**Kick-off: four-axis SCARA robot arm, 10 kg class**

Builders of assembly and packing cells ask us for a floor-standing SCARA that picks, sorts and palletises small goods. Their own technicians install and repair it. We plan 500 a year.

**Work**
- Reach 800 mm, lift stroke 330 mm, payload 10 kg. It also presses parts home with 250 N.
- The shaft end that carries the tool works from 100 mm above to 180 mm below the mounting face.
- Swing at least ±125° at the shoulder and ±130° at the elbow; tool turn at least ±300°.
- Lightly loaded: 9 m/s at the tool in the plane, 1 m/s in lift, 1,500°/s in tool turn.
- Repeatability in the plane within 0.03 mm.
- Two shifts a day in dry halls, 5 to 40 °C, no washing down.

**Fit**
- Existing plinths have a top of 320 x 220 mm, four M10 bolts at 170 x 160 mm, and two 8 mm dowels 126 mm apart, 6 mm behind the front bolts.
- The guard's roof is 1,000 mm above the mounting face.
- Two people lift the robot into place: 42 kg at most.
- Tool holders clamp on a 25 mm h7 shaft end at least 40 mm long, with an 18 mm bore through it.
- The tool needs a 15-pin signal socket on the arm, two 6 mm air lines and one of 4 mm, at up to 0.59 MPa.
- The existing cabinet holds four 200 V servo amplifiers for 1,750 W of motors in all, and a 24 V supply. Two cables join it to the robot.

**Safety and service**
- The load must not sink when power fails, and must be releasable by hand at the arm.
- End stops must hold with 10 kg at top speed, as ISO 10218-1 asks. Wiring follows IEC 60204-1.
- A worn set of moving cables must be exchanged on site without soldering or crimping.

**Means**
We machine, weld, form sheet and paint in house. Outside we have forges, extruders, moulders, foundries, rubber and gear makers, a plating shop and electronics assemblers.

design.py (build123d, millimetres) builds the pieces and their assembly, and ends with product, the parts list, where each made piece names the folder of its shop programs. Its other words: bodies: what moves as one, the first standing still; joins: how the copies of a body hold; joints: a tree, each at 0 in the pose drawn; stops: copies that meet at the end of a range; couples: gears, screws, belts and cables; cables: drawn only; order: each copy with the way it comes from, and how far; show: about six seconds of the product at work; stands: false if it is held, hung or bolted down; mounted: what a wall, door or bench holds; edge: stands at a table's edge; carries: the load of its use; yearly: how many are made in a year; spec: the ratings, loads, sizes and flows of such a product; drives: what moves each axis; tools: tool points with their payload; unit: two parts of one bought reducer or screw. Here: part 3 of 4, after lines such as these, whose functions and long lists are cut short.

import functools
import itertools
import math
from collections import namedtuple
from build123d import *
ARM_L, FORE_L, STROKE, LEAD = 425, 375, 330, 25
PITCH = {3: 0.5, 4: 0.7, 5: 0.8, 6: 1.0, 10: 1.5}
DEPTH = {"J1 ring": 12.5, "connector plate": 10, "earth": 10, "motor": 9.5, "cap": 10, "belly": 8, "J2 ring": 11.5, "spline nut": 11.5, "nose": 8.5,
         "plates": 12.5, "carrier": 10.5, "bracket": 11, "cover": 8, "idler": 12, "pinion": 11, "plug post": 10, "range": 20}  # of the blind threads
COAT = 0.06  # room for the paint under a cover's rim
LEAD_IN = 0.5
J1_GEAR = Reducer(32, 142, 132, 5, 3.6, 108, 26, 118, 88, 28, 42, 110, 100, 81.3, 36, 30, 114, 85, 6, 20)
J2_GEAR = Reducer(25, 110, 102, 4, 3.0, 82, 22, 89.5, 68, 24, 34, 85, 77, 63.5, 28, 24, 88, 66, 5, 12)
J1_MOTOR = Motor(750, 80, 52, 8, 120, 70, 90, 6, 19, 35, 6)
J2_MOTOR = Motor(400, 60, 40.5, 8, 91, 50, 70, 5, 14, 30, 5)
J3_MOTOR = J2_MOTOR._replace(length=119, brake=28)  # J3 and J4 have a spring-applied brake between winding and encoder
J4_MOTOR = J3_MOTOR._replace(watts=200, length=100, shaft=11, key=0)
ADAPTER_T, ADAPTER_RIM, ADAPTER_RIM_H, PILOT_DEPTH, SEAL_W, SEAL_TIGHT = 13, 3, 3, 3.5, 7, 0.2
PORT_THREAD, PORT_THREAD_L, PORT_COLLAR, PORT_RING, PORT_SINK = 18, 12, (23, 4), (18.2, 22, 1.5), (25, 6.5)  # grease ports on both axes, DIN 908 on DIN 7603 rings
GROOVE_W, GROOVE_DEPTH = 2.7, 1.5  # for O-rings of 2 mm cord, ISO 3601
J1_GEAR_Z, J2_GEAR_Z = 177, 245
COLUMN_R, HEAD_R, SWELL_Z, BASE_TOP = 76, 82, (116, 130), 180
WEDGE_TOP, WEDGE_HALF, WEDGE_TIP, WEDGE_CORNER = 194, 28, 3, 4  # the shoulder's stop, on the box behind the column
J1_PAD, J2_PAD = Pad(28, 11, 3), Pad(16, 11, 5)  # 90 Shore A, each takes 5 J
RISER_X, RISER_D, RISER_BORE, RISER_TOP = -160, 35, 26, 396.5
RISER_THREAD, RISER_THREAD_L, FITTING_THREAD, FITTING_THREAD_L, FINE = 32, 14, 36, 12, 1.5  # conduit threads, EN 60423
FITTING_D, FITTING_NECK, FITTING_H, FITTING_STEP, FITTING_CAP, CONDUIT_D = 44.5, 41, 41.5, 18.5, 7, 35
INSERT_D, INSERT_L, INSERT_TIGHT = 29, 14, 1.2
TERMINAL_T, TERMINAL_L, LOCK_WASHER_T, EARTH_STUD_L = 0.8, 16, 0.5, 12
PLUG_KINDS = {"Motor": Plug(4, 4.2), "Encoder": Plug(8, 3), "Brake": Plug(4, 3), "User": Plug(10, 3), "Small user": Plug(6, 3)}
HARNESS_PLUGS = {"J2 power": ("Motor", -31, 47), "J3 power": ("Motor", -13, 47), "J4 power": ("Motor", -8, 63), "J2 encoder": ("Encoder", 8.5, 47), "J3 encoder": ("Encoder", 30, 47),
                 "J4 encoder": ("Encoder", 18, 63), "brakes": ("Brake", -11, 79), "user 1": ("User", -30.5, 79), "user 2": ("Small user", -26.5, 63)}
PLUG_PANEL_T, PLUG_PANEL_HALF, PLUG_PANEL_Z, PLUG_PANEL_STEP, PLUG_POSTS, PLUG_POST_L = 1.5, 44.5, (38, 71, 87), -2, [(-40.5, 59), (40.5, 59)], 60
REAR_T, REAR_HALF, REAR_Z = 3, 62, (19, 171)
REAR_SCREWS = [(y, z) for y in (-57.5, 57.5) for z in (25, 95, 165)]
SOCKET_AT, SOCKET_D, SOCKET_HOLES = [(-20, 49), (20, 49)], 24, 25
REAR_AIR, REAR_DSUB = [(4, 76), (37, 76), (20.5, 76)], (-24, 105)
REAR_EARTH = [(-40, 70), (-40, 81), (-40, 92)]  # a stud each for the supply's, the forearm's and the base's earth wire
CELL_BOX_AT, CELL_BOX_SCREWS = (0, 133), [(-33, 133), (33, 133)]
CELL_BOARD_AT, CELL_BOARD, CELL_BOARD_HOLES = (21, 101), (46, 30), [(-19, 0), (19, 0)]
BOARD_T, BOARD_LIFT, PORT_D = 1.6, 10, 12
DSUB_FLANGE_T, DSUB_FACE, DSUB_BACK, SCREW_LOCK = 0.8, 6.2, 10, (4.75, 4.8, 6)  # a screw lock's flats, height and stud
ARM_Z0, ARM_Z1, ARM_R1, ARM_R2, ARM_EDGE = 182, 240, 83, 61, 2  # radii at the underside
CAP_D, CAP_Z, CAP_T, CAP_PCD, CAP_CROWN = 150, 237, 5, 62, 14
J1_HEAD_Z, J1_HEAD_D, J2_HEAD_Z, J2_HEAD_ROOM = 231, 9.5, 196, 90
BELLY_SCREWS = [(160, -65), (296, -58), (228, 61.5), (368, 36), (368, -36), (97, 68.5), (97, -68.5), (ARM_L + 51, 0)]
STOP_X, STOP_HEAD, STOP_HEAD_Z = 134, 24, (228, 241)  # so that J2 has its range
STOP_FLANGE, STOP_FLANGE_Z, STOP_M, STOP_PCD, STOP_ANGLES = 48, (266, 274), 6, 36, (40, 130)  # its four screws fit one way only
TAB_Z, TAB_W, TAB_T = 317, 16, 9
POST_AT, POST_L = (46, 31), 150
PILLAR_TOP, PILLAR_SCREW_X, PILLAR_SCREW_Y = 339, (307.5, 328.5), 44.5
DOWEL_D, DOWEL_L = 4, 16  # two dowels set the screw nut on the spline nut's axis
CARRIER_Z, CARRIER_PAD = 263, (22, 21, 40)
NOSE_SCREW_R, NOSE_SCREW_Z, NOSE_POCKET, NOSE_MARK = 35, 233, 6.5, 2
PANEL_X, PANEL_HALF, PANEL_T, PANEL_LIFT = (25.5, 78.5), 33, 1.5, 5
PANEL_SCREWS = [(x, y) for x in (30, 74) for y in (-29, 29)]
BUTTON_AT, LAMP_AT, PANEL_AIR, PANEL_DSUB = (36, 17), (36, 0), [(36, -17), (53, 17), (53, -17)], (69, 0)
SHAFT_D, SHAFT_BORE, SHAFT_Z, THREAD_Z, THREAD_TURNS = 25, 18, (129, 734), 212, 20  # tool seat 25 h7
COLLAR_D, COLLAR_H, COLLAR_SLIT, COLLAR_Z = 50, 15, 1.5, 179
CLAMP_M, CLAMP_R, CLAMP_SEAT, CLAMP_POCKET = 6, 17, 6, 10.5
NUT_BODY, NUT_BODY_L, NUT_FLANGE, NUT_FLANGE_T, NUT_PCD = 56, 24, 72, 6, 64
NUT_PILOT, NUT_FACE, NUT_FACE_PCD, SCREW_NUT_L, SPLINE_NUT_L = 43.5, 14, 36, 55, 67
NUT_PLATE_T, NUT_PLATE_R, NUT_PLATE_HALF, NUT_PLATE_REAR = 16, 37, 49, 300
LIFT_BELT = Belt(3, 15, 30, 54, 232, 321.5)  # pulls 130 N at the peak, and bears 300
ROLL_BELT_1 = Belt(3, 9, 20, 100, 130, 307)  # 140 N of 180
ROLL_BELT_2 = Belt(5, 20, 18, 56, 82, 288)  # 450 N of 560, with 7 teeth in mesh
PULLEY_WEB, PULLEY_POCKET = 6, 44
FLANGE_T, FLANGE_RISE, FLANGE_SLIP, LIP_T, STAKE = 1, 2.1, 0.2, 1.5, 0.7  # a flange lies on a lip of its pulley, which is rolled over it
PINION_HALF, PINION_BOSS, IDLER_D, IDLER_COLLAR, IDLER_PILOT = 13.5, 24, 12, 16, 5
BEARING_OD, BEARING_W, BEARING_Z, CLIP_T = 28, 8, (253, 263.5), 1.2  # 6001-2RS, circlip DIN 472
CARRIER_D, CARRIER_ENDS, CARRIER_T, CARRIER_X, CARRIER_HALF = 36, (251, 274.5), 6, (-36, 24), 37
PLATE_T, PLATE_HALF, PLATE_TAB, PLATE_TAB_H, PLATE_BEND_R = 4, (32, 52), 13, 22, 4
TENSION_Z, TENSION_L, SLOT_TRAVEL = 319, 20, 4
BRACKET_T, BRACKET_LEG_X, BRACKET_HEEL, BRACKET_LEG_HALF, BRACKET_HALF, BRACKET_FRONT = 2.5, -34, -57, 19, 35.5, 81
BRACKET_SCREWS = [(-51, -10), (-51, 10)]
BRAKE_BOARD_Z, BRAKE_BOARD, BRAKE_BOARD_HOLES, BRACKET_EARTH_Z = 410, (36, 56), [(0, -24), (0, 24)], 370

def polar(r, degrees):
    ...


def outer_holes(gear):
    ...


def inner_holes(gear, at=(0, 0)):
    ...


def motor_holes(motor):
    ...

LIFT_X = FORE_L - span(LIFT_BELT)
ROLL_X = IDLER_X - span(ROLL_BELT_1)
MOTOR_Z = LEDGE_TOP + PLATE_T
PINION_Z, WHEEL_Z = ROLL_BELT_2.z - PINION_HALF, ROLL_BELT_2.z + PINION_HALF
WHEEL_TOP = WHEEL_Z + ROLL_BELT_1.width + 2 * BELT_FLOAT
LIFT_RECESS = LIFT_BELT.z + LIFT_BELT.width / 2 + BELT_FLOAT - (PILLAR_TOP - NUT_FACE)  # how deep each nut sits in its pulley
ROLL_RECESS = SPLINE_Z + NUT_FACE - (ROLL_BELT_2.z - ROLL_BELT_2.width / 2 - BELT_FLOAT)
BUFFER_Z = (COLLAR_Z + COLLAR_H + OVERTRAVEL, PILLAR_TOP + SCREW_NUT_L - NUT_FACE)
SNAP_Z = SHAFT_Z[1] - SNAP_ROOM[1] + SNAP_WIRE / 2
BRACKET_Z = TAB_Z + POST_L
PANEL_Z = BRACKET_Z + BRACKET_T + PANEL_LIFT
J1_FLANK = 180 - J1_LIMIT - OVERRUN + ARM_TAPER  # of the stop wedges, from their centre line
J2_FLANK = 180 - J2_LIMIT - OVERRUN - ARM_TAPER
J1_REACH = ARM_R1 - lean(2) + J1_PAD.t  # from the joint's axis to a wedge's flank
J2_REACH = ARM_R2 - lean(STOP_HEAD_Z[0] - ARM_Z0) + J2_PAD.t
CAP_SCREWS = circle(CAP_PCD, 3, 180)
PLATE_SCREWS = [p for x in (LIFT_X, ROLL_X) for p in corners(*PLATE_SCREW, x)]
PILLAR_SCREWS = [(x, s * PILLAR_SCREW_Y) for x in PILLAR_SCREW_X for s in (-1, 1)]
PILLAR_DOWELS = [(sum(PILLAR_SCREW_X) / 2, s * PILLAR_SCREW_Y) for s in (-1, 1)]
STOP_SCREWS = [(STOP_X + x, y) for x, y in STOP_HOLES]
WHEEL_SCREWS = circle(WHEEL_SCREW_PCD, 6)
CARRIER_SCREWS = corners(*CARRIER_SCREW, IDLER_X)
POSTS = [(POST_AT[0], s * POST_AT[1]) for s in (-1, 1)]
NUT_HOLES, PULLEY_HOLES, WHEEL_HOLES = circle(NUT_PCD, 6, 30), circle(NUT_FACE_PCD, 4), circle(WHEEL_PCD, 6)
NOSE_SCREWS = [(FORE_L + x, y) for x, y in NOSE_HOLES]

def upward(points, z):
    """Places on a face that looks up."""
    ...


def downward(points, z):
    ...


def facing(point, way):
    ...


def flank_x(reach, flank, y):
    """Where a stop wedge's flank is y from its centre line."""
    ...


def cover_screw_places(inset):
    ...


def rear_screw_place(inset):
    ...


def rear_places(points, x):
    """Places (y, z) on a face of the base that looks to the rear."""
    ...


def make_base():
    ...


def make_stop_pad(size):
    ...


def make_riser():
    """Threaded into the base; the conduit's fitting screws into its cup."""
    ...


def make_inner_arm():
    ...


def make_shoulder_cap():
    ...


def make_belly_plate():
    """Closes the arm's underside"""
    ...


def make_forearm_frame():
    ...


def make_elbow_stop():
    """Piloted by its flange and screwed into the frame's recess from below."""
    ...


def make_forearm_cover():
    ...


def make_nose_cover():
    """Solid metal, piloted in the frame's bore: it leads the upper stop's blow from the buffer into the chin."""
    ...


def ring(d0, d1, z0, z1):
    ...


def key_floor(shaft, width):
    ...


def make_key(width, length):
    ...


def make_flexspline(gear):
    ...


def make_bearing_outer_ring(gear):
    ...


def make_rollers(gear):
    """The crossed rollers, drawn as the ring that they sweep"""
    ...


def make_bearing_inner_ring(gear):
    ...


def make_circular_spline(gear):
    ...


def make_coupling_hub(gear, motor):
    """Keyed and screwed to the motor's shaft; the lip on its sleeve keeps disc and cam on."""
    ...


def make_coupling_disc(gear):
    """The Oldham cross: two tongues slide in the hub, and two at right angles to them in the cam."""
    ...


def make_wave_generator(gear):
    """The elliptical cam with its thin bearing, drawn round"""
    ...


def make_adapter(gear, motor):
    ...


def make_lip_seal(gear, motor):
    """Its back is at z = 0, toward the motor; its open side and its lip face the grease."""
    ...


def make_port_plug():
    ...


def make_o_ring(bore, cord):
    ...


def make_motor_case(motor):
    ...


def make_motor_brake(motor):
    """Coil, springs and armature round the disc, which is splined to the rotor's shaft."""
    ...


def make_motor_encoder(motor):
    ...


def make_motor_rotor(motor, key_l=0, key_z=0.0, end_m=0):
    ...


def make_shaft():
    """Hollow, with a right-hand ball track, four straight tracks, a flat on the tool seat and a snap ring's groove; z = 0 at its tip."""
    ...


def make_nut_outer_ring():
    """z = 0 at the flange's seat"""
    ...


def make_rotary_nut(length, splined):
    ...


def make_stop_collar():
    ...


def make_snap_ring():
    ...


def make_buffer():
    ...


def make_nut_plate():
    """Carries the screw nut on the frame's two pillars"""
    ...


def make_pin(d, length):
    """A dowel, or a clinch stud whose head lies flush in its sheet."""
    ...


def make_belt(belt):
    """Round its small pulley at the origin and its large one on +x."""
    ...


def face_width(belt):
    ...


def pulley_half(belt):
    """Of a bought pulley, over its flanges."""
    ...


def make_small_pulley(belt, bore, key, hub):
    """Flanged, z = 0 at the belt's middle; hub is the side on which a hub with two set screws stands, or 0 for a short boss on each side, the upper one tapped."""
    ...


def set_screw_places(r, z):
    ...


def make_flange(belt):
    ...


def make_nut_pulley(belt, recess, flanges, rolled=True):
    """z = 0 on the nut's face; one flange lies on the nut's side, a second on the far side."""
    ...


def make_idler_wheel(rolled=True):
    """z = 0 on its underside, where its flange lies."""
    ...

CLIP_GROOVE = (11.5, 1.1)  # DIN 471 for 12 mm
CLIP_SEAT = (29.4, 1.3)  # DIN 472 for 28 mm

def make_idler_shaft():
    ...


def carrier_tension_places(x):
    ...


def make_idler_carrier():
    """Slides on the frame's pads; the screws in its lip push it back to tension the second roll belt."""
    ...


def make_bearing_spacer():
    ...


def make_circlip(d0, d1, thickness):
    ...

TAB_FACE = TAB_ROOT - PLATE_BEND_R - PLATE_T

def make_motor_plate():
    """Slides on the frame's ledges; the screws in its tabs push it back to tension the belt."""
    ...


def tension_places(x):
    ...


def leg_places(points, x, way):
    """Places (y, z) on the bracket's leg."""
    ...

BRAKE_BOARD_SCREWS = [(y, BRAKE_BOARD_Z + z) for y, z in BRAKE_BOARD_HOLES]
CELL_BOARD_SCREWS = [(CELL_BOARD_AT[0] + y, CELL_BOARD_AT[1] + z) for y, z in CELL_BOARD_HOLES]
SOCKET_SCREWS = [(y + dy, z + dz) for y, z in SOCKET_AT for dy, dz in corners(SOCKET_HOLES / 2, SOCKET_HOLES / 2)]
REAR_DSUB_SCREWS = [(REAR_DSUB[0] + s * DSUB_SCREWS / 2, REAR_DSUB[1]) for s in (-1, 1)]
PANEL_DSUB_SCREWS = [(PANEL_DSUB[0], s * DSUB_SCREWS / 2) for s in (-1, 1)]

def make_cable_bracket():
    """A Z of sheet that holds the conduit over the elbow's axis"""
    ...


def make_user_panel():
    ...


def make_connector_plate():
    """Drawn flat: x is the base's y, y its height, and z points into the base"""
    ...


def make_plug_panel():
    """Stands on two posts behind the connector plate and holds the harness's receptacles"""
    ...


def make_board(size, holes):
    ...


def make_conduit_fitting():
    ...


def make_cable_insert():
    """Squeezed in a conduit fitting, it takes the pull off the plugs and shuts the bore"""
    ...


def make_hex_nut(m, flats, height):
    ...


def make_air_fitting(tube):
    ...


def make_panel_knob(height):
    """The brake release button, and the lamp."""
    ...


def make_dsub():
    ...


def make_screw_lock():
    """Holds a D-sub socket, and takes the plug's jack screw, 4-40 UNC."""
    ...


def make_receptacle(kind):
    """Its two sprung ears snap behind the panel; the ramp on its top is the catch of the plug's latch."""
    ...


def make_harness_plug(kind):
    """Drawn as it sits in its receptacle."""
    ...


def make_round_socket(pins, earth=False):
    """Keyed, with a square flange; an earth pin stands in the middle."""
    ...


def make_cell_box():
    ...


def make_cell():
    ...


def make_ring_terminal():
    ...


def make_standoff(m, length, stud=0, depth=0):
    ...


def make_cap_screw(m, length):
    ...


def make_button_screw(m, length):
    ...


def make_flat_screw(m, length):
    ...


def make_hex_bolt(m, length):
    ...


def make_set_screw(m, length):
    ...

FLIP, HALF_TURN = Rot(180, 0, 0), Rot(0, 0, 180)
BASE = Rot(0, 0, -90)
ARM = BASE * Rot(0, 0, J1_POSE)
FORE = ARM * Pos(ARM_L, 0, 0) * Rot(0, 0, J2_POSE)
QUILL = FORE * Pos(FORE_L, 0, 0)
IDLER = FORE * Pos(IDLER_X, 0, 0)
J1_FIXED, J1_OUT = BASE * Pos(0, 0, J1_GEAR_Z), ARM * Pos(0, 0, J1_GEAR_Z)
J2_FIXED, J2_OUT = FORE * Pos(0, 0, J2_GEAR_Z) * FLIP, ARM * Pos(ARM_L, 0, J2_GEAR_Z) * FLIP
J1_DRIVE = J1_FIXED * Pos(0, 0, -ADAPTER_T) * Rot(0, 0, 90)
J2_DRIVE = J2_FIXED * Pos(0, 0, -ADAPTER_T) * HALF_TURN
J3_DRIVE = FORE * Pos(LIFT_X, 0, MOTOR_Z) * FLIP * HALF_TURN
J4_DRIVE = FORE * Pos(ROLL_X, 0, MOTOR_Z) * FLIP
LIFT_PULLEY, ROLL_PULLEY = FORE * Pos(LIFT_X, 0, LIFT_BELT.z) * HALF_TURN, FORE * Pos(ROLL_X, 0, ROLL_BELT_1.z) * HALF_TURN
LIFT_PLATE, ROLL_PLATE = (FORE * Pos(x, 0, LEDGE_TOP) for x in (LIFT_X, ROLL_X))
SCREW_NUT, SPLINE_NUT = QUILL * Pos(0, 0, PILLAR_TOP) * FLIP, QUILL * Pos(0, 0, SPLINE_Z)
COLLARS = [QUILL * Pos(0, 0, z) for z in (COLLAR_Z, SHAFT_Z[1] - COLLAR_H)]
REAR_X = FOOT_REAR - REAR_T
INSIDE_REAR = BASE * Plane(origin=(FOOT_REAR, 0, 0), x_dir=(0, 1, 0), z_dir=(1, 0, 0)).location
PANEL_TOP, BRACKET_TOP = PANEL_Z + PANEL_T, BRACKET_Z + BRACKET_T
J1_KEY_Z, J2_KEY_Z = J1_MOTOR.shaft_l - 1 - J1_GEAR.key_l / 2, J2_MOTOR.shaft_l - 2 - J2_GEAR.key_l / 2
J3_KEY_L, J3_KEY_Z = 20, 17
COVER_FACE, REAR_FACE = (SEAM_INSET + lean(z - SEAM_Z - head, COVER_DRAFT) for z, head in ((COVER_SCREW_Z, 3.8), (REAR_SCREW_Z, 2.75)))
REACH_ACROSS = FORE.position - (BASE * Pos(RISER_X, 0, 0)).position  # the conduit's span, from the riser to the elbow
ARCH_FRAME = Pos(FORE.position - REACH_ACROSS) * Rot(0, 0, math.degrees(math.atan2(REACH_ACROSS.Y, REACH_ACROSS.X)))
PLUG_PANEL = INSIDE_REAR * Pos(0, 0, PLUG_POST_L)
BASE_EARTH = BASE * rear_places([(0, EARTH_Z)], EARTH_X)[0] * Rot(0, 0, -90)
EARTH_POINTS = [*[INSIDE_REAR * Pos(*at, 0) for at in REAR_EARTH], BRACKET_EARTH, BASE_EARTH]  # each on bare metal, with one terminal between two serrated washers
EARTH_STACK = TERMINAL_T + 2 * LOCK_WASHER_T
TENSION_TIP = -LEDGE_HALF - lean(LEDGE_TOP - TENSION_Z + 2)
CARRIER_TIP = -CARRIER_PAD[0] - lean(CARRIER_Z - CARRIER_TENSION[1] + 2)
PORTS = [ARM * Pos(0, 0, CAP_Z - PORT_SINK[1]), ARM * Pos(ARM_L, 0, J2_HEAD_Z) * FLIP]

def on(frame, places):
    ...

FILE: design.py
def joint_places(name, gear, motor, fixed, out, drive, key_z, head):
    end = motor.shaft_l + 4
    return {
        f"{name} adapter": [fixed], f"{name} flexspline": [fixed], f"{name} bearing outer ring": [fixed], f"{name} bearing rollers": [fixed],
        f"{name} bearing inner ring": [out], f"{name} circular spline": [out], f"{name} lip seal": [drive * Pos(0, 0, PILOT_DEPTH)],
        **{f"{name} {part}": [drive * Pos(0, 0, ADAPTER_T)] for part in ("coupling hub", "coupling disc", "wave generator")},
        f"{name} flange O-ring": [fixed * Pos(0, 0, -GROOVE_DEPTH / 2)], f"{name} spline O-ring": [out * Pos(0, 0, gear.length - 0.575)],
        f"{name} key": [drive * Pos(key_floor(motor.shaft, motor.key), 0, key_z)],
        f"{name} end washer": [drive * Pos(0, 0, end)], f"{name} end screw": [drive * Pos(0, 0, end + END_WASHER[gear.end_m])],
        f"{name} ring screw": on(fixed, upward(outer_holes(gear), gear.ring)), f"{name} spline screw": on(out, upward(inner_holes(gear), head)),
    }


def motor_places(name, motor, drive):
    parts = ["motor", "rotor", "encoder"] + ["brake"] * bool(motor.brake)
    return {**{f"{name} {part}": [drive] for part in parts}, f"{name} motor screw": on(drive, downward(motor_holes(motor), -motor.flange))}


def plug_places(kind):
    places = on(PLUG_PANEL, upward([at for of, *at in HARNESS_PLUGS.values() if of == kind], PLUG_PANEL_T))
    return {f"{kind} receptacle": places, f"{kind} plug": places}


def pad_places(reach, flank, way, y, z):
    """On both flanks of a stop wedge that lies along way * x."""
    dx, dy = polar(1, flank)
    return [Plane(origin=(way * flank_x(reach, flank, y), s * y, z), x_dir=(way * dx, s * dy, 0), z_dir=(-way * dy, s * dx, 0)).location for s in (1, -1)]


END_WASHER = {5: 1.2, 6: 1.6}
PLACES = {
    "Base": [BASE], "Riser": [BASE * Pos(RISER_X, 0, WEDGE_TOP)],
    "Shoulder stop pad": on(BASE, pad_places(J1_REACH, J1_FLANK, -1, 14.5, (BASE_TOP + WEDGE_TOP) / 2 + 0.5)),
    "Conduit fitting": [BASE * Pos(RISER_X, 0, RISER_TOP), FORE * Pos(0, 0, BRACKET_TOP)], "Conduit nut": [FORE * Pos(0, 0, BRACKET_Z) * FLIP * Rot(0, 0, 30)],
    "Cable insert": [ARCH_FRAME * Pos(0, 0, RISER_TOP + FITTING_STEP) * Rot(0, 180, 0), ARCH_FRAME * Pos(REACH_ACROSS.length, 0, BRACKET_TOP + FITTING_STEP - INSERT_L)],
    "Connector plate": [INSIDE_REAR * Pos(0, 0, -REAR_T)], "Connector plate screw": on(BASE, rear_places(REAR_SCREWS, REAR_X)),
    "Power socket": on(BASE, rear_places(SOCKET_AT[:1], REAR_X)), "Encoder socket": on(BASE, rear_places(SOCKET_AT[1:], REAR_X)),
    "Socket screw": on(BASE, rear_places(SOCKET_SCREWS, REAR_X - 2.5)),
    "User socket": on(BASE, rear_places([REAR_DSUB], REAR_X)) + [FORE * Pos(*PANEL_DSUB, PANEL_Z - DSUB_FLANGE_T) * Rot(0, 0, 90)],
    "Screw lock": on(BASE, rear_places(REAR_DSUB_SCREWS, REAR_X - DSUB_FLANGE_T)) + on(FORE, upward(PANEL_DSUB_SCREWS, PANEL_TOP)),
    "User socket nut": on(FORE, downward(PANEL_DSUB_SCREWS, PANEL_Z - DSUB_FLANGE_T)),
    "Plug panel": [PLUG_PANEL], "Plug panel post": on(INSIDE_REAR, upward(PLUG_POSTS, 0)),
    "Plug panel screw": on(INSIDE_REAR, downward(PLUG_POSTS, -REAR_T)) + on(PLUG_PANEL, upward(PLUG_POSTS, PLUG_PANEL_T)),
    **{name: places for kind in PLUG_KINDS for name, places in plug_places(kind).items()},
    "Air fitting": on(BASE, rear_places(REAR_AIR[:2], REAR_X)) + on(FORE, upward(PANEL_AIR[:2], PANEL_TOP)),
    "Small air fitting": on(BASE, rear_places(REAR_AIR[2:], REAR_X)) + on(FORE, upward(PANEL_AIR[2:], PANEL_TOP)),
    "Panel nut": on(INSIDE_REAR, upward(REAR_AIR, 0)) + on(FORE, downward([*PANEL_AIR, BUTTON_AT, LAMP_AT], PANEL_Z)),
    "Cell box": [INSIDE_REAR * Pos(*CELL_BOX_AT, 0)], "Cell box screw": on(INSIDE_REAR, upward(CELL_BOX_SCREWS, 2)),
    "Cell": [INSIDE_REAR * Pos(CELL_BOX_AT[0] - s * 25.25, CELL_BOX_AT[1] + s * 7.6, 8.75) * Rot(0, s * 90, 0) for s in (1, -1)],
    "Battery board": [INSIDE_REAR * Pos(*CELL_BOARD_AT, BOARD_LIFT)],
    "Brake board": on(FORE, leg_places([(0, BRAKE_BOARD_Z)], BRACKET_LEG_X + BOARD_LIFT, 1)),

    "Board standoff": on(INSIDE_REAR, upward(CELL_BOARD_SCREWS, 0)) + on(FORE, leg_places(BRAKE_BOARD_SCREWS, BRACKET_LEG_X, 1)),
    "Board screw": on(INSIDE_REAR, downward(CELL_BOARD_SCREWS, -REAR_T) + upward(CELL_BOARD_SCREWS, BOARD_LIFT + BOARD_T))
    + on(FORE, leg_places(BRAKE_BOARD_SCREWS, BRACKET_LEG_X - BRACKET_T, -1) + leg_places(BRAKE_BOARD_SCREWS, BRACKET_LEG_X + BOARD_LIFT + BOARD_T, 1)),
    "Earth stud": [p * Pos(0, 0, -sheet) for p, sheet in zip(EARTH_POINTS, [REAR_T] * len(REAR_EARTH) + [BRACKET_T])],
    "Earth terminal": [p * Pos(0, 0, LOCK_WASHER_T) for p in EARTH_POINTS], "Earth washer": [p * Pos(0, 0, z) for p in EARTH_POINTS for z in (0, EARTH_STACK - LOCK_WASHER_T)],
    "Earth nut": [p * Pos(0, 0, EARTH_STACK) for p in EARTH_POINTS[:-1]], "Earth screw": [BASE_EARTH * Pos(0, 0, EARTH_STACK)],
    **joint_places("J1", J1_GEAR, J1_MOTOR, J1_FIXED, J1_OUT, J1_DRIVE, J1_KEY_Z, J1_HEAD_Z - J1_GEAR_Z), **motor_places("J1", J1_MOTOR, J1_DRIVE),
    "Inner arm": [ARM], "Shoulder cap": [ARM * Pos(0, 0, CAP_Z)], "Cap screw": on(ARM, upward(CAP_SCREWS, CAP_Z + CAP_T - 0.1)),
    "Belly plate": [ARM * Pos(0, 0, ARM_Z0)], "Belly screw": on(ARM, downward(BELLY_SCREWS, ARM_Z0 + 0.1)),
    "Port ring": PORTS, "Port plug": [p * Pos(0, 0, PORT_RING[2]) for p in PORTS],
    **joint_places("J2", J2_GEAR, J2_MOTOR, J2_FIXED, J2_OUT, J2_DRIVE, J2_KEY_Z, J2_GEAR_Z - J2_HEAD_Z), **motor_places("J2", J2_MOTOR, J2_DRIVE),
    "Forearm frame": [FORE], "Elbow stop": [FORE * Pos(STOP_X, 0, 0)], "Elbow stop screw": on(FORE, downward(STOP_SCREWS, STOP_FLANGE_Z[0])),
    "Elbow stop pad": on(FORE, pad_places(J2_REACH, J2_FLANK, 1, 5, STOP_HEAD_Z[0] + LEAD_IN + J2_PAD.height / 2)),
    "Forearm cover": [FORE * Pos(0, 0, COAT)], "Cover screw": on(FORE, cover_screw_places(COVER_FACE)), "Rear cover screw": [FORE * rear_screw_place(REAR_FACE)],
    "Nose cover": [QUILL], "Nose screw": on(FORE, downward(NOSE_SCREWS, NOSE_SCREW_Z)),
    "Buffer": [QUILL * Pos(0, 0, z) for z in BUFFER_Z], "Snap ring": [QUILL * Pos(0, 0, SNAP_Z)],
    "Shaft": [QUILL * Pos(0, 0, SHAFT_Z[0])], "Stop collar": COLLARS, "Collar screw": [c * facing((CLAMP_R, CLAMP_SEAT, COLLAR_H / 2), (0, 1, 0)) for c in COLLARS],
    "Screw nut": [SCREW_NUT], "Screw nut bearing": [SCREW_NUT], "Spline nut": [SPLINE_NUT], "Spline nut bearing": [SPLINE_NUT],
    "Nut flange screw": [p for nut in (SPLINE_NUT, SCREW_NUT) for p in on(nut, upward(NUT_HOLES, NUT_FLANGE_T))],
    "Nut plate": [QUILL * Pos(0, 0, PILLAR_TOP)], "Nut plate screw": on(FORE, upward(PILLAR_SCREWS, PILLAR_TOP + NUT_PLATE_T)),
    "Nut plate dowel": on(FORE, upward(PILLAR_DOWELS, PILLAR_TOP - DOWEL_L / 2)),
    "Screw nut flange": [QUILL * Pos(0, 0, LIFT_BELT.z + z) for z in (-pulley_half(LIFT_BELT), face_width(LIFT_BELT) / 2)],
    "Spline nut flange": [QUILL * Pos(0, 0, ROLL_BELT_2.z - pulley_half(ROLL_BELT_2))], "Idler wheel flange": [IDLER * Pos(0, 0, WHEEL_Z - FLANGE_T)],
    "Screw nut pulley": [SCREW_NUT * Pos(0, 0, NUT_FACE)], "Spline nut pulley": [SPLINE_NUT * Pos(0, 0, NUT_FACE)],
    "Nut pulley screw": [p for nut in (SPLINE_NUT, SCREW_NUT) for p in on(nut, upward(PULLEY_HOLES, NUT_FACE + PULLEY_WEB))],
    **motor_places("J3", J3_MOTOR, J3_DRIVE), **motor_places("J4", J4_MOTOR, J4_DRIVE),
    "Motor plate": [LIFT_PLATE, ROLL_PLATE],
    "Slot washer": on(FORE, upward(PLATE_SCREWS, MOTOR_Z) + upward(CARRIER_SCREWS, CARRIER_Z + CARRIER_T)),
    "Slot screw": on(FORE, upward(PLATE_SCREWS, MOTOR_Z + 1) + upward(CARRIER_SCREWS, CARRIER_Z + CARRIER_T + 1)),
    "Tension screw": [p for plate in (LIFT_PLATE, ROLL_PLATE) for p in on(plate, tension_places(TENSION_TIP - TENSION_L))] + on(IDLER, carrier_tension_places(CARRIER_TIP - TENSION_L)),
    "Tension nut": [p for plate in (LIFT_PLATE, ROLL_PLATE) for p in on(plate, tension_places(TAB_FACE + PLATE_T + 3.2))] + on(IDLER, carrier_tension_places(CARRIER_X[0])),
    "J3 key": [J3_DRIVE * Pos(key_floor(J3_MOTOR.shaft, J3_MOTOR.key), 0, J3_KEY_Z)], "J3 motor pulley": [LIFT_PULLEY], "J4 motor pulley": [ROLL_PULLEY],
    "J3 end washer": [J3_DRIVE * Pos(0, 0, J3_MOTOR.shaft_l)], "J3 end screw": [J3_DRIVE * Pos(0, 0, J3_MOTOR.shaft_l + 1.5)],
    "Set screw": on(LIFT_PULLEY, set_screw_places(J3_MOTOR.shaft / 2 + 5, -pulley_half(LIFT_BELT) - 3.5))
    + on(ROLL_PULLEY, [set_screw_places(J4_MOTOR.shaft / 2 + out, pulley_half(ROLL_BELT_1) + 3.5)[k] for k, out in enumerate((4.5, 5))]),
    "Lift belt": [FORE * Pos(LIFT_X, 0, LIFT_BELT.z)], "First roll belt": [FORE * Pos(ROLL_X, 0, ROLL_BELT_1.z)], "Second roll belt": [IDLER * Pos(0, 0, ROLL_BELT_2.z)],
    "Idler carrier": [IDLER], "Idler shaft": [IDLER], "Idler pinion": [IDLER * Pos(0, 0, ROLL_BELT_2.z)], "Idler wheel": [IDLER * Pos(0, 0, WHEEL_Z)],
    "Idler wheel screw": on(IDLER, upward(WHEEL_SCREWS, WHEEL_TOP)), "Idler screw": [IDLER * Pos(0, 0, WHEEL_TOP)],
    "Idler bearing inner ring": [IDLER * Pos(0, 0, z) for z in BEARING_Z], "Idler bearing outer ring": [IDLER * Pos(0, 0, z) for z in BEARING_Z],
    "Bearing spacer": [IDLER * Pos(0, 0, BEARING_Z[0] + BEARING_W)],
    "Shaft circlip": [IDLER * Pos(0, 0, BEARING_Z[0] - 1.03)], "Bore circlip": [IDLER * Pos(0, 0, BEARING_Z[1] + BEARING_W + 0.03)],
    "Cable bracket": [FORE], "Bracket post": on(FORE, upward(POSTS, TAB_Z)),
    "Bracket screw": on(FORE, upward(BRACKET_SCREWS, TAB_Z + BRACKET_T) + upward(POSTS, BRACKET_TOP)),
    "User panel": [FORE * Pos(0, 0, PANEL_Z)], "Panel standoff": on(FORE, upward(PANEL_SCREWS, BRACKET_TOP)),
    "Standoff nut": on(FORE, downward(PANEL_SCREWS, BRACKET_Z)), "Panel screw": on(FORE, upward(PANEL_SCREWS, PANEL_TOP)),
    "Brake release button": [FORE * Pos(*BUTTON_AT, PANEL_TOP)], "Lamp": [FORE * Pos(*LAMP_AT, PANEL_TOP)],
}


def placed(name, piece):
    return [place * piece for place in PLACES[name]]


if __name__ == "__main__":
    assembly = Compound(children=[
        *placed("Base", make_base()),  # Base
        *placed("Riser", make_riser()),  # Riser
        *placed("Shoulder stop pad", make_stop_pad(J1_PAD)),  # Shoulder stop pad
        *placed("Conduit fitting", make_conduit_fitting()),  # Conduit fitting
        *placed("Conduit nut", make_hex_nut(FITTING_THREAD, 44, 6)),  # Conduit nut
        *placed("Cable insert", make_cable_insert()),  # Cable insert
        *placed("Connector plate", make_connector_plate()),  # Connector plate
        *placed("Connector plate screw", make_button_screw(4, 10)),  # Connector plate screw
        *placed("Power socket", make_round_socket(20, earth=True)),  # Power socket
        *placed("Encoder socket", make_round_socket(22)),  # Encoder socket
        *placed("Socket screw", make_button_screw(3, 6)),  # Socket screw
        *placed("User socket", make_dsub()),  # User socket
        *placed("Screw lock", make_screw_lock()),  # Screw lock
        *placed("User socket nut", make_hex_nut(3, 5.5, 2.4)),  # User socket nut
        *placed("Plug panel", make_plug_panel()),  # Plug panel
        *placed("Plug panel post", make_standoff(4, PLUG_POST_L, depth=DEPTH["plug post"])),  # Plug panel post
        *placed("Plug panel screw", make_button_screw(4, 10)),  # Plug panel screw
        *placed("Motor receptacle", make_receptacle(PLUG_KINDS["Motor"])),  # Motor receptacle
        *placed("Motor plug", make_harness_plug(PLUG_KINDS["Motor"])),  # Motor plug
        *placed("Encoder receptacle", make_receptacle(PLUG_KINDS["Encoder"])),  # Encoder receptacle
        *placed("Encoder plug", make_harness_plug(PLUG_KINDS["Encoder"])),  # Encoder plug
        *placed("Brake receptacle", make_receptacle(PLUG_KINDS["Brake"])),  # Brake receptacle
        *placed("Brake plug", make_harness_plug(PLUG_KINDS["Brake"])),  # Brake plug
        *placed("User receptacle", make_receptacle(PLUG_KINDS["User"])),  # User receptacle
        *placed("User plug", make_harness_plug(PLUG_KINDS["User"])),  # User plug
        *placed("Small user receptacle", make_receptacle(PLUG_KINDS["Small user"])),  # Small user receptacle
        *placed("Small user plug", make_harness_plug(PLUG_KINDS["Small user"])),  # Small user plug
        *placed("Air fitting", make_air_fitting(6)),  # Air fitting
        *placed("Small air fitting", make_air_fitting(4)),  # Small air fitting
        *placed("Panel nut", make_hex_nut(PORT_D, 14, 3)),  # Panel nut
        *placed("Cell box", make_cell_box()),  # Cell box
        *placed("Cell box screw", make_button_screw(3, 5)),  # Cell box screw
        *placed("Cell", make_cell()),  # Cell
        *placed("Battery board", make_board(CELL_BOARD, CELL_BOARD_HOLES)),  # Battery board
        *placed("Brake board", make_board(BRAKE_BOARD, BRAKE_BOARD_HOLES)),  # Brake board
        *placed("Board standoff", make_standoff(3, BOARD_LIFT)),  # Board standoff
        *placed("Board screw", make_button_screw(3, 6)),  # Board screw
        *placed("Earth terminal", make_ring_terminal()),  # Earth terminal
        *placed("Earth stud", make_pin(4, EARTH_STUD_L)),  # Earth stud
        *placed("Earth screw", make_button_screw(4, 10)),  # Earth screw
        *placed("Earth washer", ring(4.3, 8, 0, LOCK_WASHER_T)),  # Earth washer
        *placed("Earth nut", make_hex_nut(4, 7, 3.2)),  # Earth nut
        *placed("J1 adapter", make_adapter(J1_GEAR, J1_MOTOR)),  # J1 adapter
        *placed("J1 motor", make_motor_case(J1_MOTOR)),  # J1 motor
        *placed("J1 rotor", make_motor_rotor(J1_MOTOR, J1_GEAR.key_l, J1_KEY_Z, J1_GEAR.end_m)),  # J1 rotor
        *placed("J1 encoder", make_motor_encoder(J1_MOTOR)),  # J1 encoder
        *placed("J1 motor screw", make_cap_screw(6, 16)),  # J1 motor screw
        *placed("J1 flexspline", make_flexspline(J1_GEAR)),  # J1 flexspline
        *placed("J1 bearing outer ring", make_bearing_outer_ring(J1_GEAR)),  # J1 bearing outer ring
        *placed("J1 bearing rollers", make_rollers(J1_GEAR)),  # J1 bearing rollers
        *placed("J1 bearing inner ring", make_bearing_inner_ring(J1_GEAR)),  # J1 bearing inner ring
        *placed("J1 circular spline", make_circular_spline(J1_GEAR)),  # J1 circular spline
        *placed("J1 wave generator", make_wave_generator(J1_GEAR)),  # J1 wave generator
        *placed("J1 coupling hub", make_coupling_hub(J1_GEAR, J1_MOTOR)),  # J1 coupling hub
        *placed("J1 coupling disc", make_coupling_disc(J1_GEAR)),  # J1 coupling disc
        *placed("J1 lip seal", make_lip_seal(J1_GEAR, J1_MOTOR)),  # J1 lip seal
        *placed("J1 flange O-ring", make_o_ring(J1_GEAR.seal_ring, 2)),  # J1 flange O-ring
        *placed("J1 spline O-ring", make_o_ring(J1_GEAR.spline_ring, 1.5)),  # J1 spline O-ring
        *placed("J1 key", make_key(J1_MOTOR.key, J1_GEAR.key_l)),  # J1 key
        *placed("J1 end washer", ring(6.4, 18, 0, END_WASHER[6])),  # J1 end washer
        *placed("J1 end screw", make_cap_screw(6, 16)),  # J1 end screw
        *placed("J1 ring screw", make_cap_screw(5, 50)),  # J1 ring screw
        *placed("J1 spline screw", make_cap_screw(5, 35)),  # J1 spline screw
        *placed("Inner arm", make_inner_arm()),  # Inner arm
        *placed("Shoulder cap", make_shoulder_cap()),  # Shoulder cap
        *placed("Cap screw", make_flat_screw(4, 12)),  # Cap screw
        *placed("Belly plate", make_belly_plate()),  # Belly plate
        *placed("Belly screw", make_flat_screw(3, 10)),  # Belly screw
        *placed("Port ring", ring(*PORT_RING[:2], 0, PORT_RING[2])),  # Port ring
        *placed("Port plug", make_port_plug()),  # Port plug
        *placed("J2 adapter", make_adapter(J2_GEAR, J2_MOTOR)),  # J2 adapter
        *placed("J2 motor", make_motor_case(J2_MOTOR)),  # J2 motor
        *placed("J2 rotor", make_motor_rotor(J2_MOTOR, J2_GEAR.key_l, J2_KEY_Z, J2_GEAR.end_m)),  # J2 rotor
        *placed("J2 encoder", make_motor_encoder(J2_MOTOR)),  # J2 encoder
        *placed("J2 motor screw", make_cap_screw(5, 16)),  # J2 motor screw
        *placed("J2 flexspline", make_flexspline(J2_GEAR)),  # J2 flexspline
        *placed("J2 bearing outer ring", make_bearing_outer_ring(J2_GEAR)),  # J2 bearing outer ring
        *placed("J2 bearing rollers", make_rollers(J2_GEAR)),  # J2 bearing rollers
        *placed("J2 bearing inner ring", make_bearing_inner_ring(J2_GEAR)),  # J2 bearing inner ring
        *placed("J2 circular spline", make_circular_spline(J2_GEAR)),  # J2 circular spline
        *placed("J2 wave generator", make_wave_generator(J2_GEAR)),  # J2 wave generator
        *placed("J2 coupling hub", make_coupling_hub(J2_GEAR, J2_MOTOR)),  # J2 coupling hub
        *placed("J2 coupling disc", make_coupling_disc(J2_GEAR)),  # J2 coupling disc
        *placed("J2 lip seal", make_lip_seal(J2_GEAR, J2_MOTOR)),  # J2 lip seal
        *placed("J2 flange O-ring", make_o_ring(J2_GEAR.seal_ring, 2)),  # J2 flange O-ring
        *placed("J2 spline O-ring", make_o_ring(J2_GEAR.spline_ring, 1.5)),  # J2 spline O-ring
        *placed("J2 key", make_key(J2_MOTOR.key, J2_GEAR.key_l)),  # J2 key
        *placed("J2 end washer", ring(5.3, 15, 0, END_WASHER[5])),  # J2 end washer
        *placed("J2 end screw", make_cap_screw(5, 16)),  # J2 end screw
        *placed("J2 ring screw", make_cap_screw(4, 45)),  # J2 ring screw
        *placed("J2 spline screw", make_cap_screw(4, 35)),  # J2 spline screw
        *placed("Forearm frame", make_forearm_frame()),  # Forearm frame
        *placed("Elbow stop", make_elbow_stop()),  # Elbow stop
        *placed("Elbow stop screw", make_cap_screw(STOP_M, 20)),  # Elbow stop screw
        *placed("Elbow stop pad", make_stop_pad(J2_PAD)),  # Elbow stop pad
        *placed("Forearm cover", make_forearm_cover()),  # Forearm cover
        *placed("Cover screw", make_button_screw(4, 10)),  # Cover screw
        *placed("Rear cover screw", make_cap_screw(3, 10)),  # Rear cover screw
        *placed("Nose cover", make_nose_cover()),  # Nose cover
        *placed("Nose screw", make_cap_screw(3, 10)),  # Nose screw
        *placed("Shaft", make_shaft()),  # Shaft
        *placed("Stop collar", make_stop_collar()),  # Stop collar
        *placed("Collar screw", make_cap_screw(CLAMP_M, 16)),  # Collar screw
        *placed("Snap ring", make_snap_ring()),  # Snap ring
        *placed("Buffer", make_buffer()),  # Buffer
        *placed("Screw nut", make_rotary_nut(SCREW_NUT_L, False)),  # Screw nut
        *placed("Screw nut bearing", make_nut_outer_ring()),  # Screw nut bearing
        *placed("Spline nut", make_rotary_nut(SPLINE_NUT_L, True)),  # Spline nut
        *placed("Spline nut bearing", make_nut_outer_ring()),  # Spline nut bearing
        *placed("Nut flange screw", make_cap_screw(4, 16)),  # Nut flange screw
        *placed("Nut plate", make_nut_plate()),  # Nut plate
        *placed("Nut plate screw", make_cap_screw(5, 25)),  # Nut plate screw
        *placed("Nut plate dowel", make_pin(DOWEL_D, DOWEL_L)),  # Nut plate dowel
        *placed("Screw nut pulley", make_nut_pulley(LIFT_BELT, LIFT_RECESS, 2)),  # Screw nut pulley
        *placed("Screw nut flange", make_flange(LIFT_BELT)),  # Screw nut flange
        *placed("Spline nut pulley", make_nut_pulley(ROLL_BELT_2, ROLL_RECESS, 1)),  # Spline nut pulley
        *placed("Spline nut flange", make_flange(ROLL_BELT_2)),  # Spline nut flange
        *placed("Nut pulley screw", make_cap_screw(4, 12)),  # Nut pulley screw
        *placed("J3 motor", make_motor_case(J3_MOTOR)),  # J3 motor
        *placed("J3 rotor", make_motor_rotor(J3_MOTOR, J3_KEY_L, J3_KEY_Z, 5)),  # J3 rotor
        *placed("J3 brake", make_motor_brake(J3_MOTOR)),  # J3 brake
        *placed("J3 encoder", make_motor_encoder(J3_MOTOR)),  # J3 encoder
        *placed("J3 motor screw", make_cap_screw(5, 12)),  # J3 motor screw
        *placed("J4 motor", make_motor_case(J4_MOTOR)),  # J4 motor
        *placed("J4 rotor", make_motor_rotor(J4_MOTOR)),  # J4 rotor
        *placed("J4 brake", make_motor_brake(J4_MOTOR)),  # J4 brake
        *placed("J4 encoder", make_motor_encoder(J4_MOTOR)),  # J4 encoder
        *placed("J4 motor screw", make_cap_screw(5, 12)),  # J4 motor screw
        *placed("Motor plate", make_motor_plate()),  # Motor plate
        *placed("Slot washer", ring(5.3, 10, 0, 1)),  # Slot washer
        *placed("Slot screw", make_cap_screw(5, 16)),  # Slot screw
        *placed("Tension screw", make_hex_bolt(4, TENSION_L)),  # Tension screw
        *placed("Tension nut", make_hex_nut(4, 7, 3.2)),  # Tension nut
        *placed("J3 key", make_key(J3_MOTOR.key, J3_KEY_L)),  # J3 key
        *placed("J3 motor pulley", make_small_pulley(LIFT_BELT, J3_MOTOR.shaft, J3_MOTOR.key, -1)),  # J3 motor pulley
        *placed("J3 end washer", ring(5.3, 20, 0, 1.5)),  # J3 end washer
        *placed("J3 end screw", make_cap_screw(5, 12)),  # J3 end screw
        *placed("J4 motor pulley", make_small_pulley(ROLL_BELT_1, J4_MOTOR.shaft, 0, 1)),  # J4 motor pulley
        *placed("Set screw", make_set_screw(4, 5)),  # Set screw
        *placed("Lift belt", make_belt(LIFT_BELT)),  # Lift belt
        *placed("First roll belt", make_belt(ROLL_BELT_1)),  # First roll belt
        *placed("Second roll belt", make_belt(ROLL_BELT_2)),  # Second roll belt
        *placed("Idler carrier", make_idler_carrier()),  # Idler carrier
        *placed("Idler shaft", make_idler_shaft()),  # Idler shaft
        *placed("Idler pinion", make_small_pulley(ROLL_BELT_2, IDLER_D, 0, 0)),  # Idler pinion
        *placed("Idler wheel", make_idler_wheel()),  # Idler wheel
        *placed("Idler wheel flange", make_flange(ROLL_BELT_1)),  # Idler wheel flange
        *placed("Idler wheel screw", make_cap_screw(3, 20)),  # Idler wheel screw
        *placed("Idler screw", make_cap_screw(4, 16)),  # Idler screw
        *placed("Idler bearing inner ring", ring(IDLER_D, 17.1, 0, BEARING_W)),  # Idler bearing inner ring
        *placed("Idler bearing outer ring", ring(17.7, BEARING_OD, 0, BEARING_W)),  # Idler bearing outer ring
        *placed("Bearing spacer", make_bearing_spacer()),  # Bearing spacer
        *placed("Shaft circlip", make_circlip(CLIP_GROOVE[0], 15.5, 1)),  # Shaft circlip
        *placed("Bore circlip", make_circlip(24.4, CLIP_SEAT[0], CLIP_T)),  # Bore circlip
        *placed("Cable bracket", make_cable_bracket()),  # Cable bracket
        *placed("Bracket post", make_standoff(4, POST_L, 8, 12)),  # Bracket post
        *placed("Bracket screw", make_button_screw(4, 12)),  # Bracket screw
        *placed("User panel", make_user_panel()),  # User panel
        *placed("Panel standoff", make_standoff(3, PANEL_LIFT, 6, 4.2)),  # Panel standoff
        *placed("Standoff nut", make_hex_nut(3, 5.5, 2.4)),  # Standoff nut
        *placed("Panel screw", make_button_screw(3, 5)),  # Panel screw
        *placed("Brake release button", make_panel_knob(4.5)),  # Brake release button
        *placed("Lamp", make_panel_knob(5.5)),  # Lamp
    ])


# ---------------------------------------------------------------- The product
PAINT, PLASTIC = "#cdd0c0 paint", "#cdd0c0 plastic"
BALL_SCREW = "ball screw spline shaft 25 x 25 x 605, hollow, with its rotary ball screw nut"
BALL_SPLINE = "rotary ball spline nut 25 with support bearing"


def made(folder, material, finish, **more):
    return {"folder": folder, "material": material, "finish": finish, **more}


def standard(name, finish="black steel"):
    return {"bought": name, "finish": finish}


def bought(name, material, finish, grams, threads=()):
    return {"bought": name, "material": material, "finish": finish, "grams": grams, **({"threads": threads} if threads else {})}


def servo(motor):
    return f"AC servo motor {motor.watts} W, 200 V, {motor.side} mm flange, shaft {motor.shaft} x {motor.shaft_l}, 17-bit absolute encoder" + ", holding brake 1.3 N m, 24 V 7 W" * bool(motor.brake)


def strain_wave(gear):
    return f"strain wave reducer, hat unit {gear.size}, 50 to 1, with crossed roller bearing and Oldham coupling"


def timing_belt(belt, grams):
    return bought(f"timing belt {belt.pitch}GT, {belt.width} wide, endless, {belt.teeth * belt.pitch} long, {belt.teeth} teeth", "rubber", "black rubber", grams) | {"flexible": True}


def point(frame, *at):
    return [round(v, 3) for v in (frame * Pos(*at)).position]


def way(frame, *along):
    return [round(v, 4) for v in ((frame * Pos(*along)).position - frame.position).normalized()]


def female(d, places, depth, pitch=None):
    return [{"male": False, "d": d, "pitch": pitch or PITCH[d], "from": point(p, 0, 0, 0), "to": point(p, 0, 0, -depth)} for p in places]


def male(d, z0, z1, pitch=None):
    return [{"male": True, "d": d, "pitch": pitch or PITCH[d], "from": [0, 0, z0], "to": [0, 0, z1]}]


def air_union(tube):
    return bought(f"bulkhead push-in air fitting M12 x 1, for {tube} mm tube", "brass", "#aab0c8 paint", 12, male(PORT_D, 0, -15, 1))


def housing(kind, half):
    rating = "600 V 9 A" if kind.pitch > 3 else "250 V 5 A"
    return bought(f"wire-to-wire connector {half}, keyed and latched, {kind.ways} ways, {kind.pitch} mm pitch, {rating}", "PA6", "white plastic", round(0.15 * kind.ways * kind.pitch, 1))


NUT_THREADS = female(4, upward(PULLEY_HOLES, NUT_FACE), 9)
# The three castings are heat treated to T6 before they are milled, and then yield at 165 MPa or more
PIECES = {
    "Base": made("base", "aluminium A356", PAINT, threads=female(RISER_THREAD, upward([(RISER_X, 0)], WEDGE_TOP), RISER_THREAD_L + 2, FINE)),
    "Riser": made("riser", "aluminium 6061-T6", "#242424 paint", threads=male(RISER_THREAD, -3, -RISER_THREAD_L, FINE)),
    "Shoulder stop pad": made("shoulder_stop_pad", "rubber NBR", "#a6c84a rubber"),
    "Conduit fitting": bought("swivel conduit fitting M36 x 1.5 for conduit NW 29, polyamide", "PA6", "#202020 plastic", 40, male(FITTING_THREAD, 0, -FITTING_THREAD_L, FINE)),
    "Conduit nut": bought("lock nut M36 x 1.5, polyamide", "PA6", "black plastic", 6, female(FITTING_THREAD, [Pos(0, 0, 6)], 6, FINE)),
    "Cable insert": bought("multi-hole sealing insert for a seat of 29 x 14, slit, 13 holes to order", "rubber NBR", "black rubber", 8),
    "Connector plate": made("connector_plate", "steel DC01", "zinc steel"),
    "Connector plate screw": standard("ISO7380 M4x10", "zinc steel"),
    "Power socket": bought("circular flange socket, shell 24, 20 pins and a leading earth pin, 250 V 15 A", "zinc", "grey steel", 60),
    "Encoder socket": bought("circular flange socket, shell 24, 22 pins, shielded, 5 A", "zinc", "grey steel", 60),
    "Socket screw": standard("ISO7380 M3x6", "zinc steel"),
    "User socket": bought("D-sub socket, size A, 15 ways, 3 A", "PBT", "#19b4cc plastic", 12),
    "Screw lock": bought("female screw lock for D-sub, 4-40 UNC inside, stud M3 x 6", "brass", "nickel", 0.9, male(3, 0, -SCREW_LOCK[2])),
    "User socket nut": standard("ISO4032 M3", "zinc steel"),
    "Plug panel": made("plug_panel", "steel DC01", "zinc steel"),
    "Plug panel post": bought("hexagon standoff M4 x 60, tapped at both ends", "steel", "zinc steel", 18, female(4, [Pos(0, 0, PLUG_POST_L), FLIP], DEPTH["plug post"])),
    "Plug panel screw": standard("ISO7380 M4x10", "zinc steel"),
    **{f"{name} {half}": housing(kind, half) for name, kind in PLUG_KINDS.items() for half in ("receptacle", "plug")},
    "Air fitting": air_union(6),
    "Small air fitting": air_union(4),
    "Panel nut": bought("panel nut M12 x 1", "brass", "nickel", 1.4, female(PORT_D, [Pos(0, 0, 3)], 3, 1)),
    "Cell box": bought("battery holder for two AA cells, each with its own leads and two-pin plug", "PP", "black plastic", 12),
    "Cell box screw": standard("ISO7380 M3x5", "zinc steel"),
    "Cell": bought("lithium cell ER14505, AA, 3.6 V 2.6 Ah, not rechargeable", "steel", "#7a3f9c plastic", 19),

    "Battery board": made("battery_board", "FR4", "green"),
    "Brake board": made("brake_board", "FR4", "green"),
    "Board standoff": bought("hexagon standoff M3 x 10, tapped through", "brass", "brass", 1.6, female(3, [Pos(0, 0, BOARD_LIFT)], BOARD_LIFT)),
    "Board screw": standard("ISO7380 M3x6", "zinc steel"),
    "Earth terminal": bought("ring terminal M4, insulated", "copper", "tin", 1),
    "Earth stud": standard("STUD M4x12", "zinc steel"),
    "Earth screw": standard("ISO7380 M4x10", "zinc steel"),
    "Earth washer": bought("serrated lock washer DIN 6798 A 4.3 x 8 x 0.5", "spring steel", "zinc steel", 0.1),
    "Earth nut": standard("ISO4032 M4", "zinc steel"),
    "J1 adapter": made("j1_adapter", "aluminium 6061-T6", "aluminium"),
    "J1 motor": bought(servo(J1_MOTOR), "aluminium", "black paint", 1850),
    "J1 rotor": bought(servo(J1_MOTOR), "steel", "bright steel", 650, female(J1_GEAR.end_m, upward([(0, 0)], J1_MOTOR.shaft_l), 2.4 * J1_GEAR.end_m + 1)),
    "J1 encoder": bought(servo(J1_MOTOR), "PBT", "dark grey plastic", 150),
    "J1 motor screw": standard("ISO4762 M6x16"),
    "J1 flexspline": bought(strain_wave(J1_GEAR), "alloy steel", "bright steel", 290),
    "J1 bearing outer ring": bought(strain_wave(J1_GEAR), "alloy steel", "grey steel", 760),
    "J1 bearing rollers": bought(strain_wave(J1_GEAR), "alloy steel", "bright steel", 70),
    "J1 bearing inner ring": bought(strain_wave(J1_GEAR), "alloy steel", "grey steel", 650, female(J1_GEAR.m, upward(inner_holes(J1_GEAR), J1_GEAR.spline_z), 12)),
    "J1 circular spline": bought(strain_wave(J1_GEAR), "alloy steel", "grey steel", 420),
    "J1 wave generator": bought(strain_wave(J1_GEAR), "alloy steel", "bright steel", 400),
    "J1 coupling hub": bought(strain_wave(J1_GEAR), "alloy steel", "grey steel", 175),
    "J1 coupling disc": bought(strain_wave(J1_GEAR), "alloy steel", "black steel", 25),
    "J1 lip seal": bought("radial shaft seal 19 x 30 x 7, NBR", "rubber NBR", "black rubber", 6),
    "J1 flange O-ring": standard(f"ORING {J1_GEAR.seal_ring}x2", "black rubber"),
    "J1 spline O-ring": standard(f"ORING {J1_GEAR.spline_ring}x1.5", "black rubber"),
    "J1 key": bought("parallel key DIN 6885 A 6 x 6 x 20", "steel", "bright steel", 5),
    "J1 end washer": bought("large washer ISO 7093 M6 x 18", "steel", "zinc steel", 3),
    "J1 end screw": standard("ISO4762 M6x16"),
    "J1 ring screw": standard("ISO4762 M5x50"),
    "J1 spline screw": standard("ISO4762 M5x35"),
    "Inner arm": made("inner_arm", "aluminium A356", PAINT, threads=female(PORT_THREAD, [Pos(0, 0, CAP_Z - PORT_SINK[1]), Pos(ARM_L, 0, J2_HEAD_Z) * FLIP], PORT_THREAD_L - 1, FINE)),
    "Shoulder cap": made("shoulder_cap", "aluminium 5052-H32", PAINT),
    "Cap screw": standard("ISO10642 M4x12", "zinc steel"),
    "Belly plate": made("belly_plate", "aluminium 5052-H32", PAINT),
    "Belly screw": standard("ISO10642 M3x10", "zinc steel"),
    "Port ring": bought("flat sealing ring DIN 7603 18 x 22 x 1.5, copper, for M18", "copper", "copper", 1.6),
    "Port plug": bought("screw plug DIN908 M18x1.5, steel, hexagon socket 8", "mild steel S235", "zinc steel", 32, male(PORT_THREAD, -2.25, -PORT_THREAD_L, FINE)),
    "J2 adapter": made("j2_adapter", "aluminium 6061-T6", "aluminium"),
    "J2 motor": bought(servo(J2_MOTOR), "aluminium", "black paint", 900),
    "J2 rotor": bought(servo(J2_MOTOR), "steel", "bright steel", 300, female(J2_GEAR.end_m, upward([(0, 0)], J2_MOTOR.shaft_l), 2.4 * J2_GEAR.end_m + 1)),
    "J2 encoder": bought(servo(J2_MOTOR), "PBT", "dark grey plastic", 100),
    "J2 motor screw": standard("ISO4762 M5x16"),
    "J2 flexspline": bought(strain_wave(J2_GEAR), "alloy steel", "bright steel", 140),
    "J2 bearing outer ring": bought(strain_wave(J2_GEAR), "alloy steel", "grey steel", 405),
    "J2 bearing rollers": bought(strain_wave(J2_GEAR), "alloy steel", "bright steel", 55),
    "J2 bearing inner ring": bought(strain_wave(J2_GEAR), "alloy steel", "grey steel", 310, female(J2_GEAR.m, upward(inner_holes(J2_GEAR), J2_GEAR.spline_z), 12)),
    "J2 circular spline": bought(strain_wave(J2_GEAR), "alloy steel", "grey steel", 170),
    "J2 wave generator": bought(strain_wave(J2_GEAR), "alloy steel", "bright steel", 140),
    "J2 coupling hub": bought(strain_wave(J2_GEAR), "alloy steel", "grey steel", 80),
    "J2 coupling disc": bought(strain_wave(J2_GEAR), "alloy steel", "black steel", 20),
    "J2 lip seal": bought("radial shaft seal 14 x 24 x 7, NBR", "rubber NBR", "black rubber", 4),
    "J2 flange O-ring": standard(f"ORING {J2_GEAR.seal_ring}x2", "black rubber"),
    "J2 spline O-ring": standard(f"ORING {J2_GEAR.spline_ring}x1.5", "black rubber"),
    "J2 key": bought("parallel key DIN 6885 A 5 x 5 x 12", "steel", "bright steel", 2),
    "J2 end washer": bought("large washer ISO 7093 M5 x 15", "steel", "zinc steel", 1.5),
    "J2 end screw": standard("ISO4762 M5x16"),
    "J2 ring screw": standard("ISO4762 M4x45"),
    "J2 spline screw": standard("ISO4762 M4x35"),
    "Forearm frame": made("forearm_frame", "aluminium A356", PAINT),
    "Elbow stop": made("elbow_stop", "structural steel S355", PAINT),
    "Elbow stop screw": standard("ISO4762 M6x20"),
    "Elbow stop pad": made("elbow_stop_pad", "rubber NBR", "#80849a rubber"),
    "Forearm cover": made("forearm_cover", "ABS", PLASTIC),
    "Cover screw": standard("ISO7380 M4x10", "zinc steel"),
    "Rear cover screw": standard("ISO4762 M3x10"),
    "Nose cover": made("nose_cover", "aluminium 6061-T6", PAINT),
    "Nose screw": standard("ISO4762 M3x10"),
    "Shaft": bought(BALL_SCREW, "bearing steel", "blackened steel", 1030),
    "Stop collar": made("stop_collar", "steel C45", "blackened steel"),
    "Collar screw": standard("ISO4762 M6x16"),
    "Snap ring": bought("round wire snap ring DIN 7993 A 25 x 2", "spring steel", "black steel", 1.9),
    "Buffer": made("buffer", "rubber NBR", "black rubber"),
    "Screw nut": bought(BALL_SCREW, "bearing steel", "grey steel", 340, NUT_THREADS),
    "Screw nut bearing": bought(BALL_SCREW, "bearing steel", "bright steel", 220),
    "Spline nut": bought(BALL_SPLINE, "bearing steel", "grey steel", 380, NUT_THREADS),
    "Spline nut bearing": bought(BALL_SPLINE, "bearing steel", "bright steel", 220),
    "Nut flange screw": standard("ISO4762 M4x16"),
    "Nut plate": made("nut_plate", "aluminium 6061-T6", "aluminium"),
    "Nut plate screw": standard("ISO4762 M5x25"),
    "Nut plate dowel": standard("ISO2338 4x16", "bright steel"),
    "Screw nut pulley": made("screw_nut_pulley", "aluminium 6061-T6", "aluminium", set=True),
    "Screw nut flange": made("screw_nut_flange", "aluminium 5052-H32", "aluminium"),
    "Spline nut pulley": made("spline_nut_pulley", "aluminium 6061-T6", "aluminium", set=True),
    "Spline nut flange": made("spline_nut_flange", "aluminium 5052-H32", "aluminium"),
    "Nut pulley screw": standard("ISO4762 M4x12"),
    "J3 motor": bought(servo(J3_MOTOR), "aluminium", "black paint", 900),
    "J3 rotor": bought(servo(J3_MOTOR), "steel", "bright steel", 320, female(5, upward([(0, 0)], J3_MOTOR.shaft_l), 2.4 * 5 + 1)),
    "J3 brake": bought(servo(J3_MOTOR), "steel", "black paint", 370),
    "J3 encoder": bought(servo(J3_MOTOR), "PBT", "dark grey plastic", 100),
    "J3 motor screw": standard("ISO4762 M5x12"),
    "J4 motor": bought(servo(J4_MOTOR), "aluminium", "black paint", 620),
    "J4 rotor": bought(servo(J4_MOTOR), "steel", "bright steel", 230),
    "J4 brake": bought(servo(J4_MOTOR), "steel", "black paint", 370),
    "J4 encoder": bought(servo(J4_MOTOR), "PBT", "dark grey plastic", 100),
    "J4 motor screw": standard("ISO4762 M5x12"),
    "Motor plate": made("motor_plate", "mild steel S235", "zinc steel"),
    "Slot washer": standard("ISO7089 M5", "zinc steel"),
    "Slot screw": standard("ISO4762 M5x16"),
    "Tension screw": standard("ISO4017 M4x20", "zinc steel"),
    "Tension nut": standard("ISO4032 M4", "zinc steel"),
    "J3 key": bought("parallel key DIN 6885 A 5 x 5 x 20", "steel", "bright steel", 4),
    "J3 motor pulley": bought("timing pulley 3GT, 30 teeth, 15 mm belt, flanged, bore 14, keyway", "aluminium", "aluminium", 28, female(4, set_screw_places(J3_MOTOR.shaft / 2 + 5, -pulley_half(LIFT_BELT) - 3.5), 5)),
    "J3 end washer": bought("large washer M5 x 20 x 1.5", "steel", "zinc steel", 3.4),
    "J3 end screw": standard("ISO4762 M5x12"),
    "J4 motor pulley": bought("timing pulley 3GT, 20 teeth, 9 mm belt, flanged, bore 11", "aluminium", "aluminium", 11, female(4, set_screw_places(J4_MOTOR.shaft / 2 + 5, pulley_half(ROLL_BELT_1) + 3.5), 5)),
    "Set screw": standard("ISO4026 M4x5"),
    "Lift belt": timing_belt(LIFT_BELT, 26),
    "First roll belt": timing_belt(ROLL_BELT_1, 9),
    "Second roll belt": timing_belt(ROLL_BELT_2, 33),
    "Idler carrier": made("idler_carrier", "aluminium 6061-T6", "aluminium"),
    "Idler shaft": made("idler_shaft", "steel C45", "blackened steel"),
    "Idler pinion": bought("timing pulley 5GT, 18 teeth, 20 mm belt, flanged, bore 12, six M3 in its face on 18", "steel", "blackened steel", 85, female(3, upward(WHEEL_SCREWS, PINION_HALF), DEPTH["pinion"])),
    "Idler wheel": made("idler_wheel", "aluminium 6061-T6", "aluminium", set=True),
    "Idler wheel flange": made("idler_wheel_flange", "aluminium 5052-H32", "aluminium"),
    "Idler wheel screw": standard("ISO4762 M3x20"),
    "Idler screw": standard("ISO4762 M4x16"),
    "Idler bearing inner ring": standard("BEARING 6001", "bright steel"),
    "Idler bearing outer ring": standard("BEARING 6001", "bright steel"),
    "Bearing spacer": made("bearing_spacer", "aluminium 6061-T6", "aluminium"),
    "Shaft circlip": bought("external circlip DIN 471 12 x 1", "spring steel", "black steel", 0.5) | {"flexible": True},
    "Bore circlip": bought("internal circlip DIN 472 28 x 1.2", "spring steel", "black steel", 1.8) | {"flexible": True},
    "Cable bracket": made("cable_bracket", "steel DC01", "zinc steel"),
    "Bracket post": bought("hexagon standoff M4 x 150, male and female", "steel", "zinc steel", 50, female(4, [Pos(0, 0, POST_L)], 12) + male(4, 0, -8)),
    "Bracket screw": standard("ISO7380 M4x12", "zinc steel"),
    "User panel": made("user_panel", "steel DC01", PAINT),
    "Panel standoff": bought("hexagon standoff M3 x 5, male and female", "brass", "brass", 1, female(3, [Pos(0, 0, PANEL_LIFT)], 4.2) + male(3, 0, -6)),
    "Standoff nut": standard("ISO4032 M3", "zinc steel"),
    "Panel screw": standard("ISO7380 M3x5", "black steel"),
    "Brake release button": bought("panel push button 12 mm, momentary, 24 V 2 A", "PC", "#d01818 plastic", 6, male(PORT_D, 0, -12, 1)),
    "Lamp": bought("pilot lamp 12 mm, LED 24 V 0.3 W", "PC", "#2fa02f plastic", 5, male(PORT_D, 0, -12, 1)),
}


def copies(*names):
    """A name gives all copies of that piece; (name, first, last) gives some."""
    spans = [(n, 1, len(PLACES[n])) if isinstance(n, str) else n for n in names]
    return [f"{n}-{k}" for n, first, last in spans for k in range(first, last + 1)]


UP, DOWN = [0, 0, 1], [0, 0, -1]
REARWARD, FORWARD = way(BASE, -1, 0, 0), way(BASE, 1, 0, 0)


def put(side, travel, *names):
    return {"put": [c for n in names for c in ([n] if n[0] == "@" else copies(n))], "from": side, "travel": travel}


def first(*names):
    return {"put": copies(*names)}
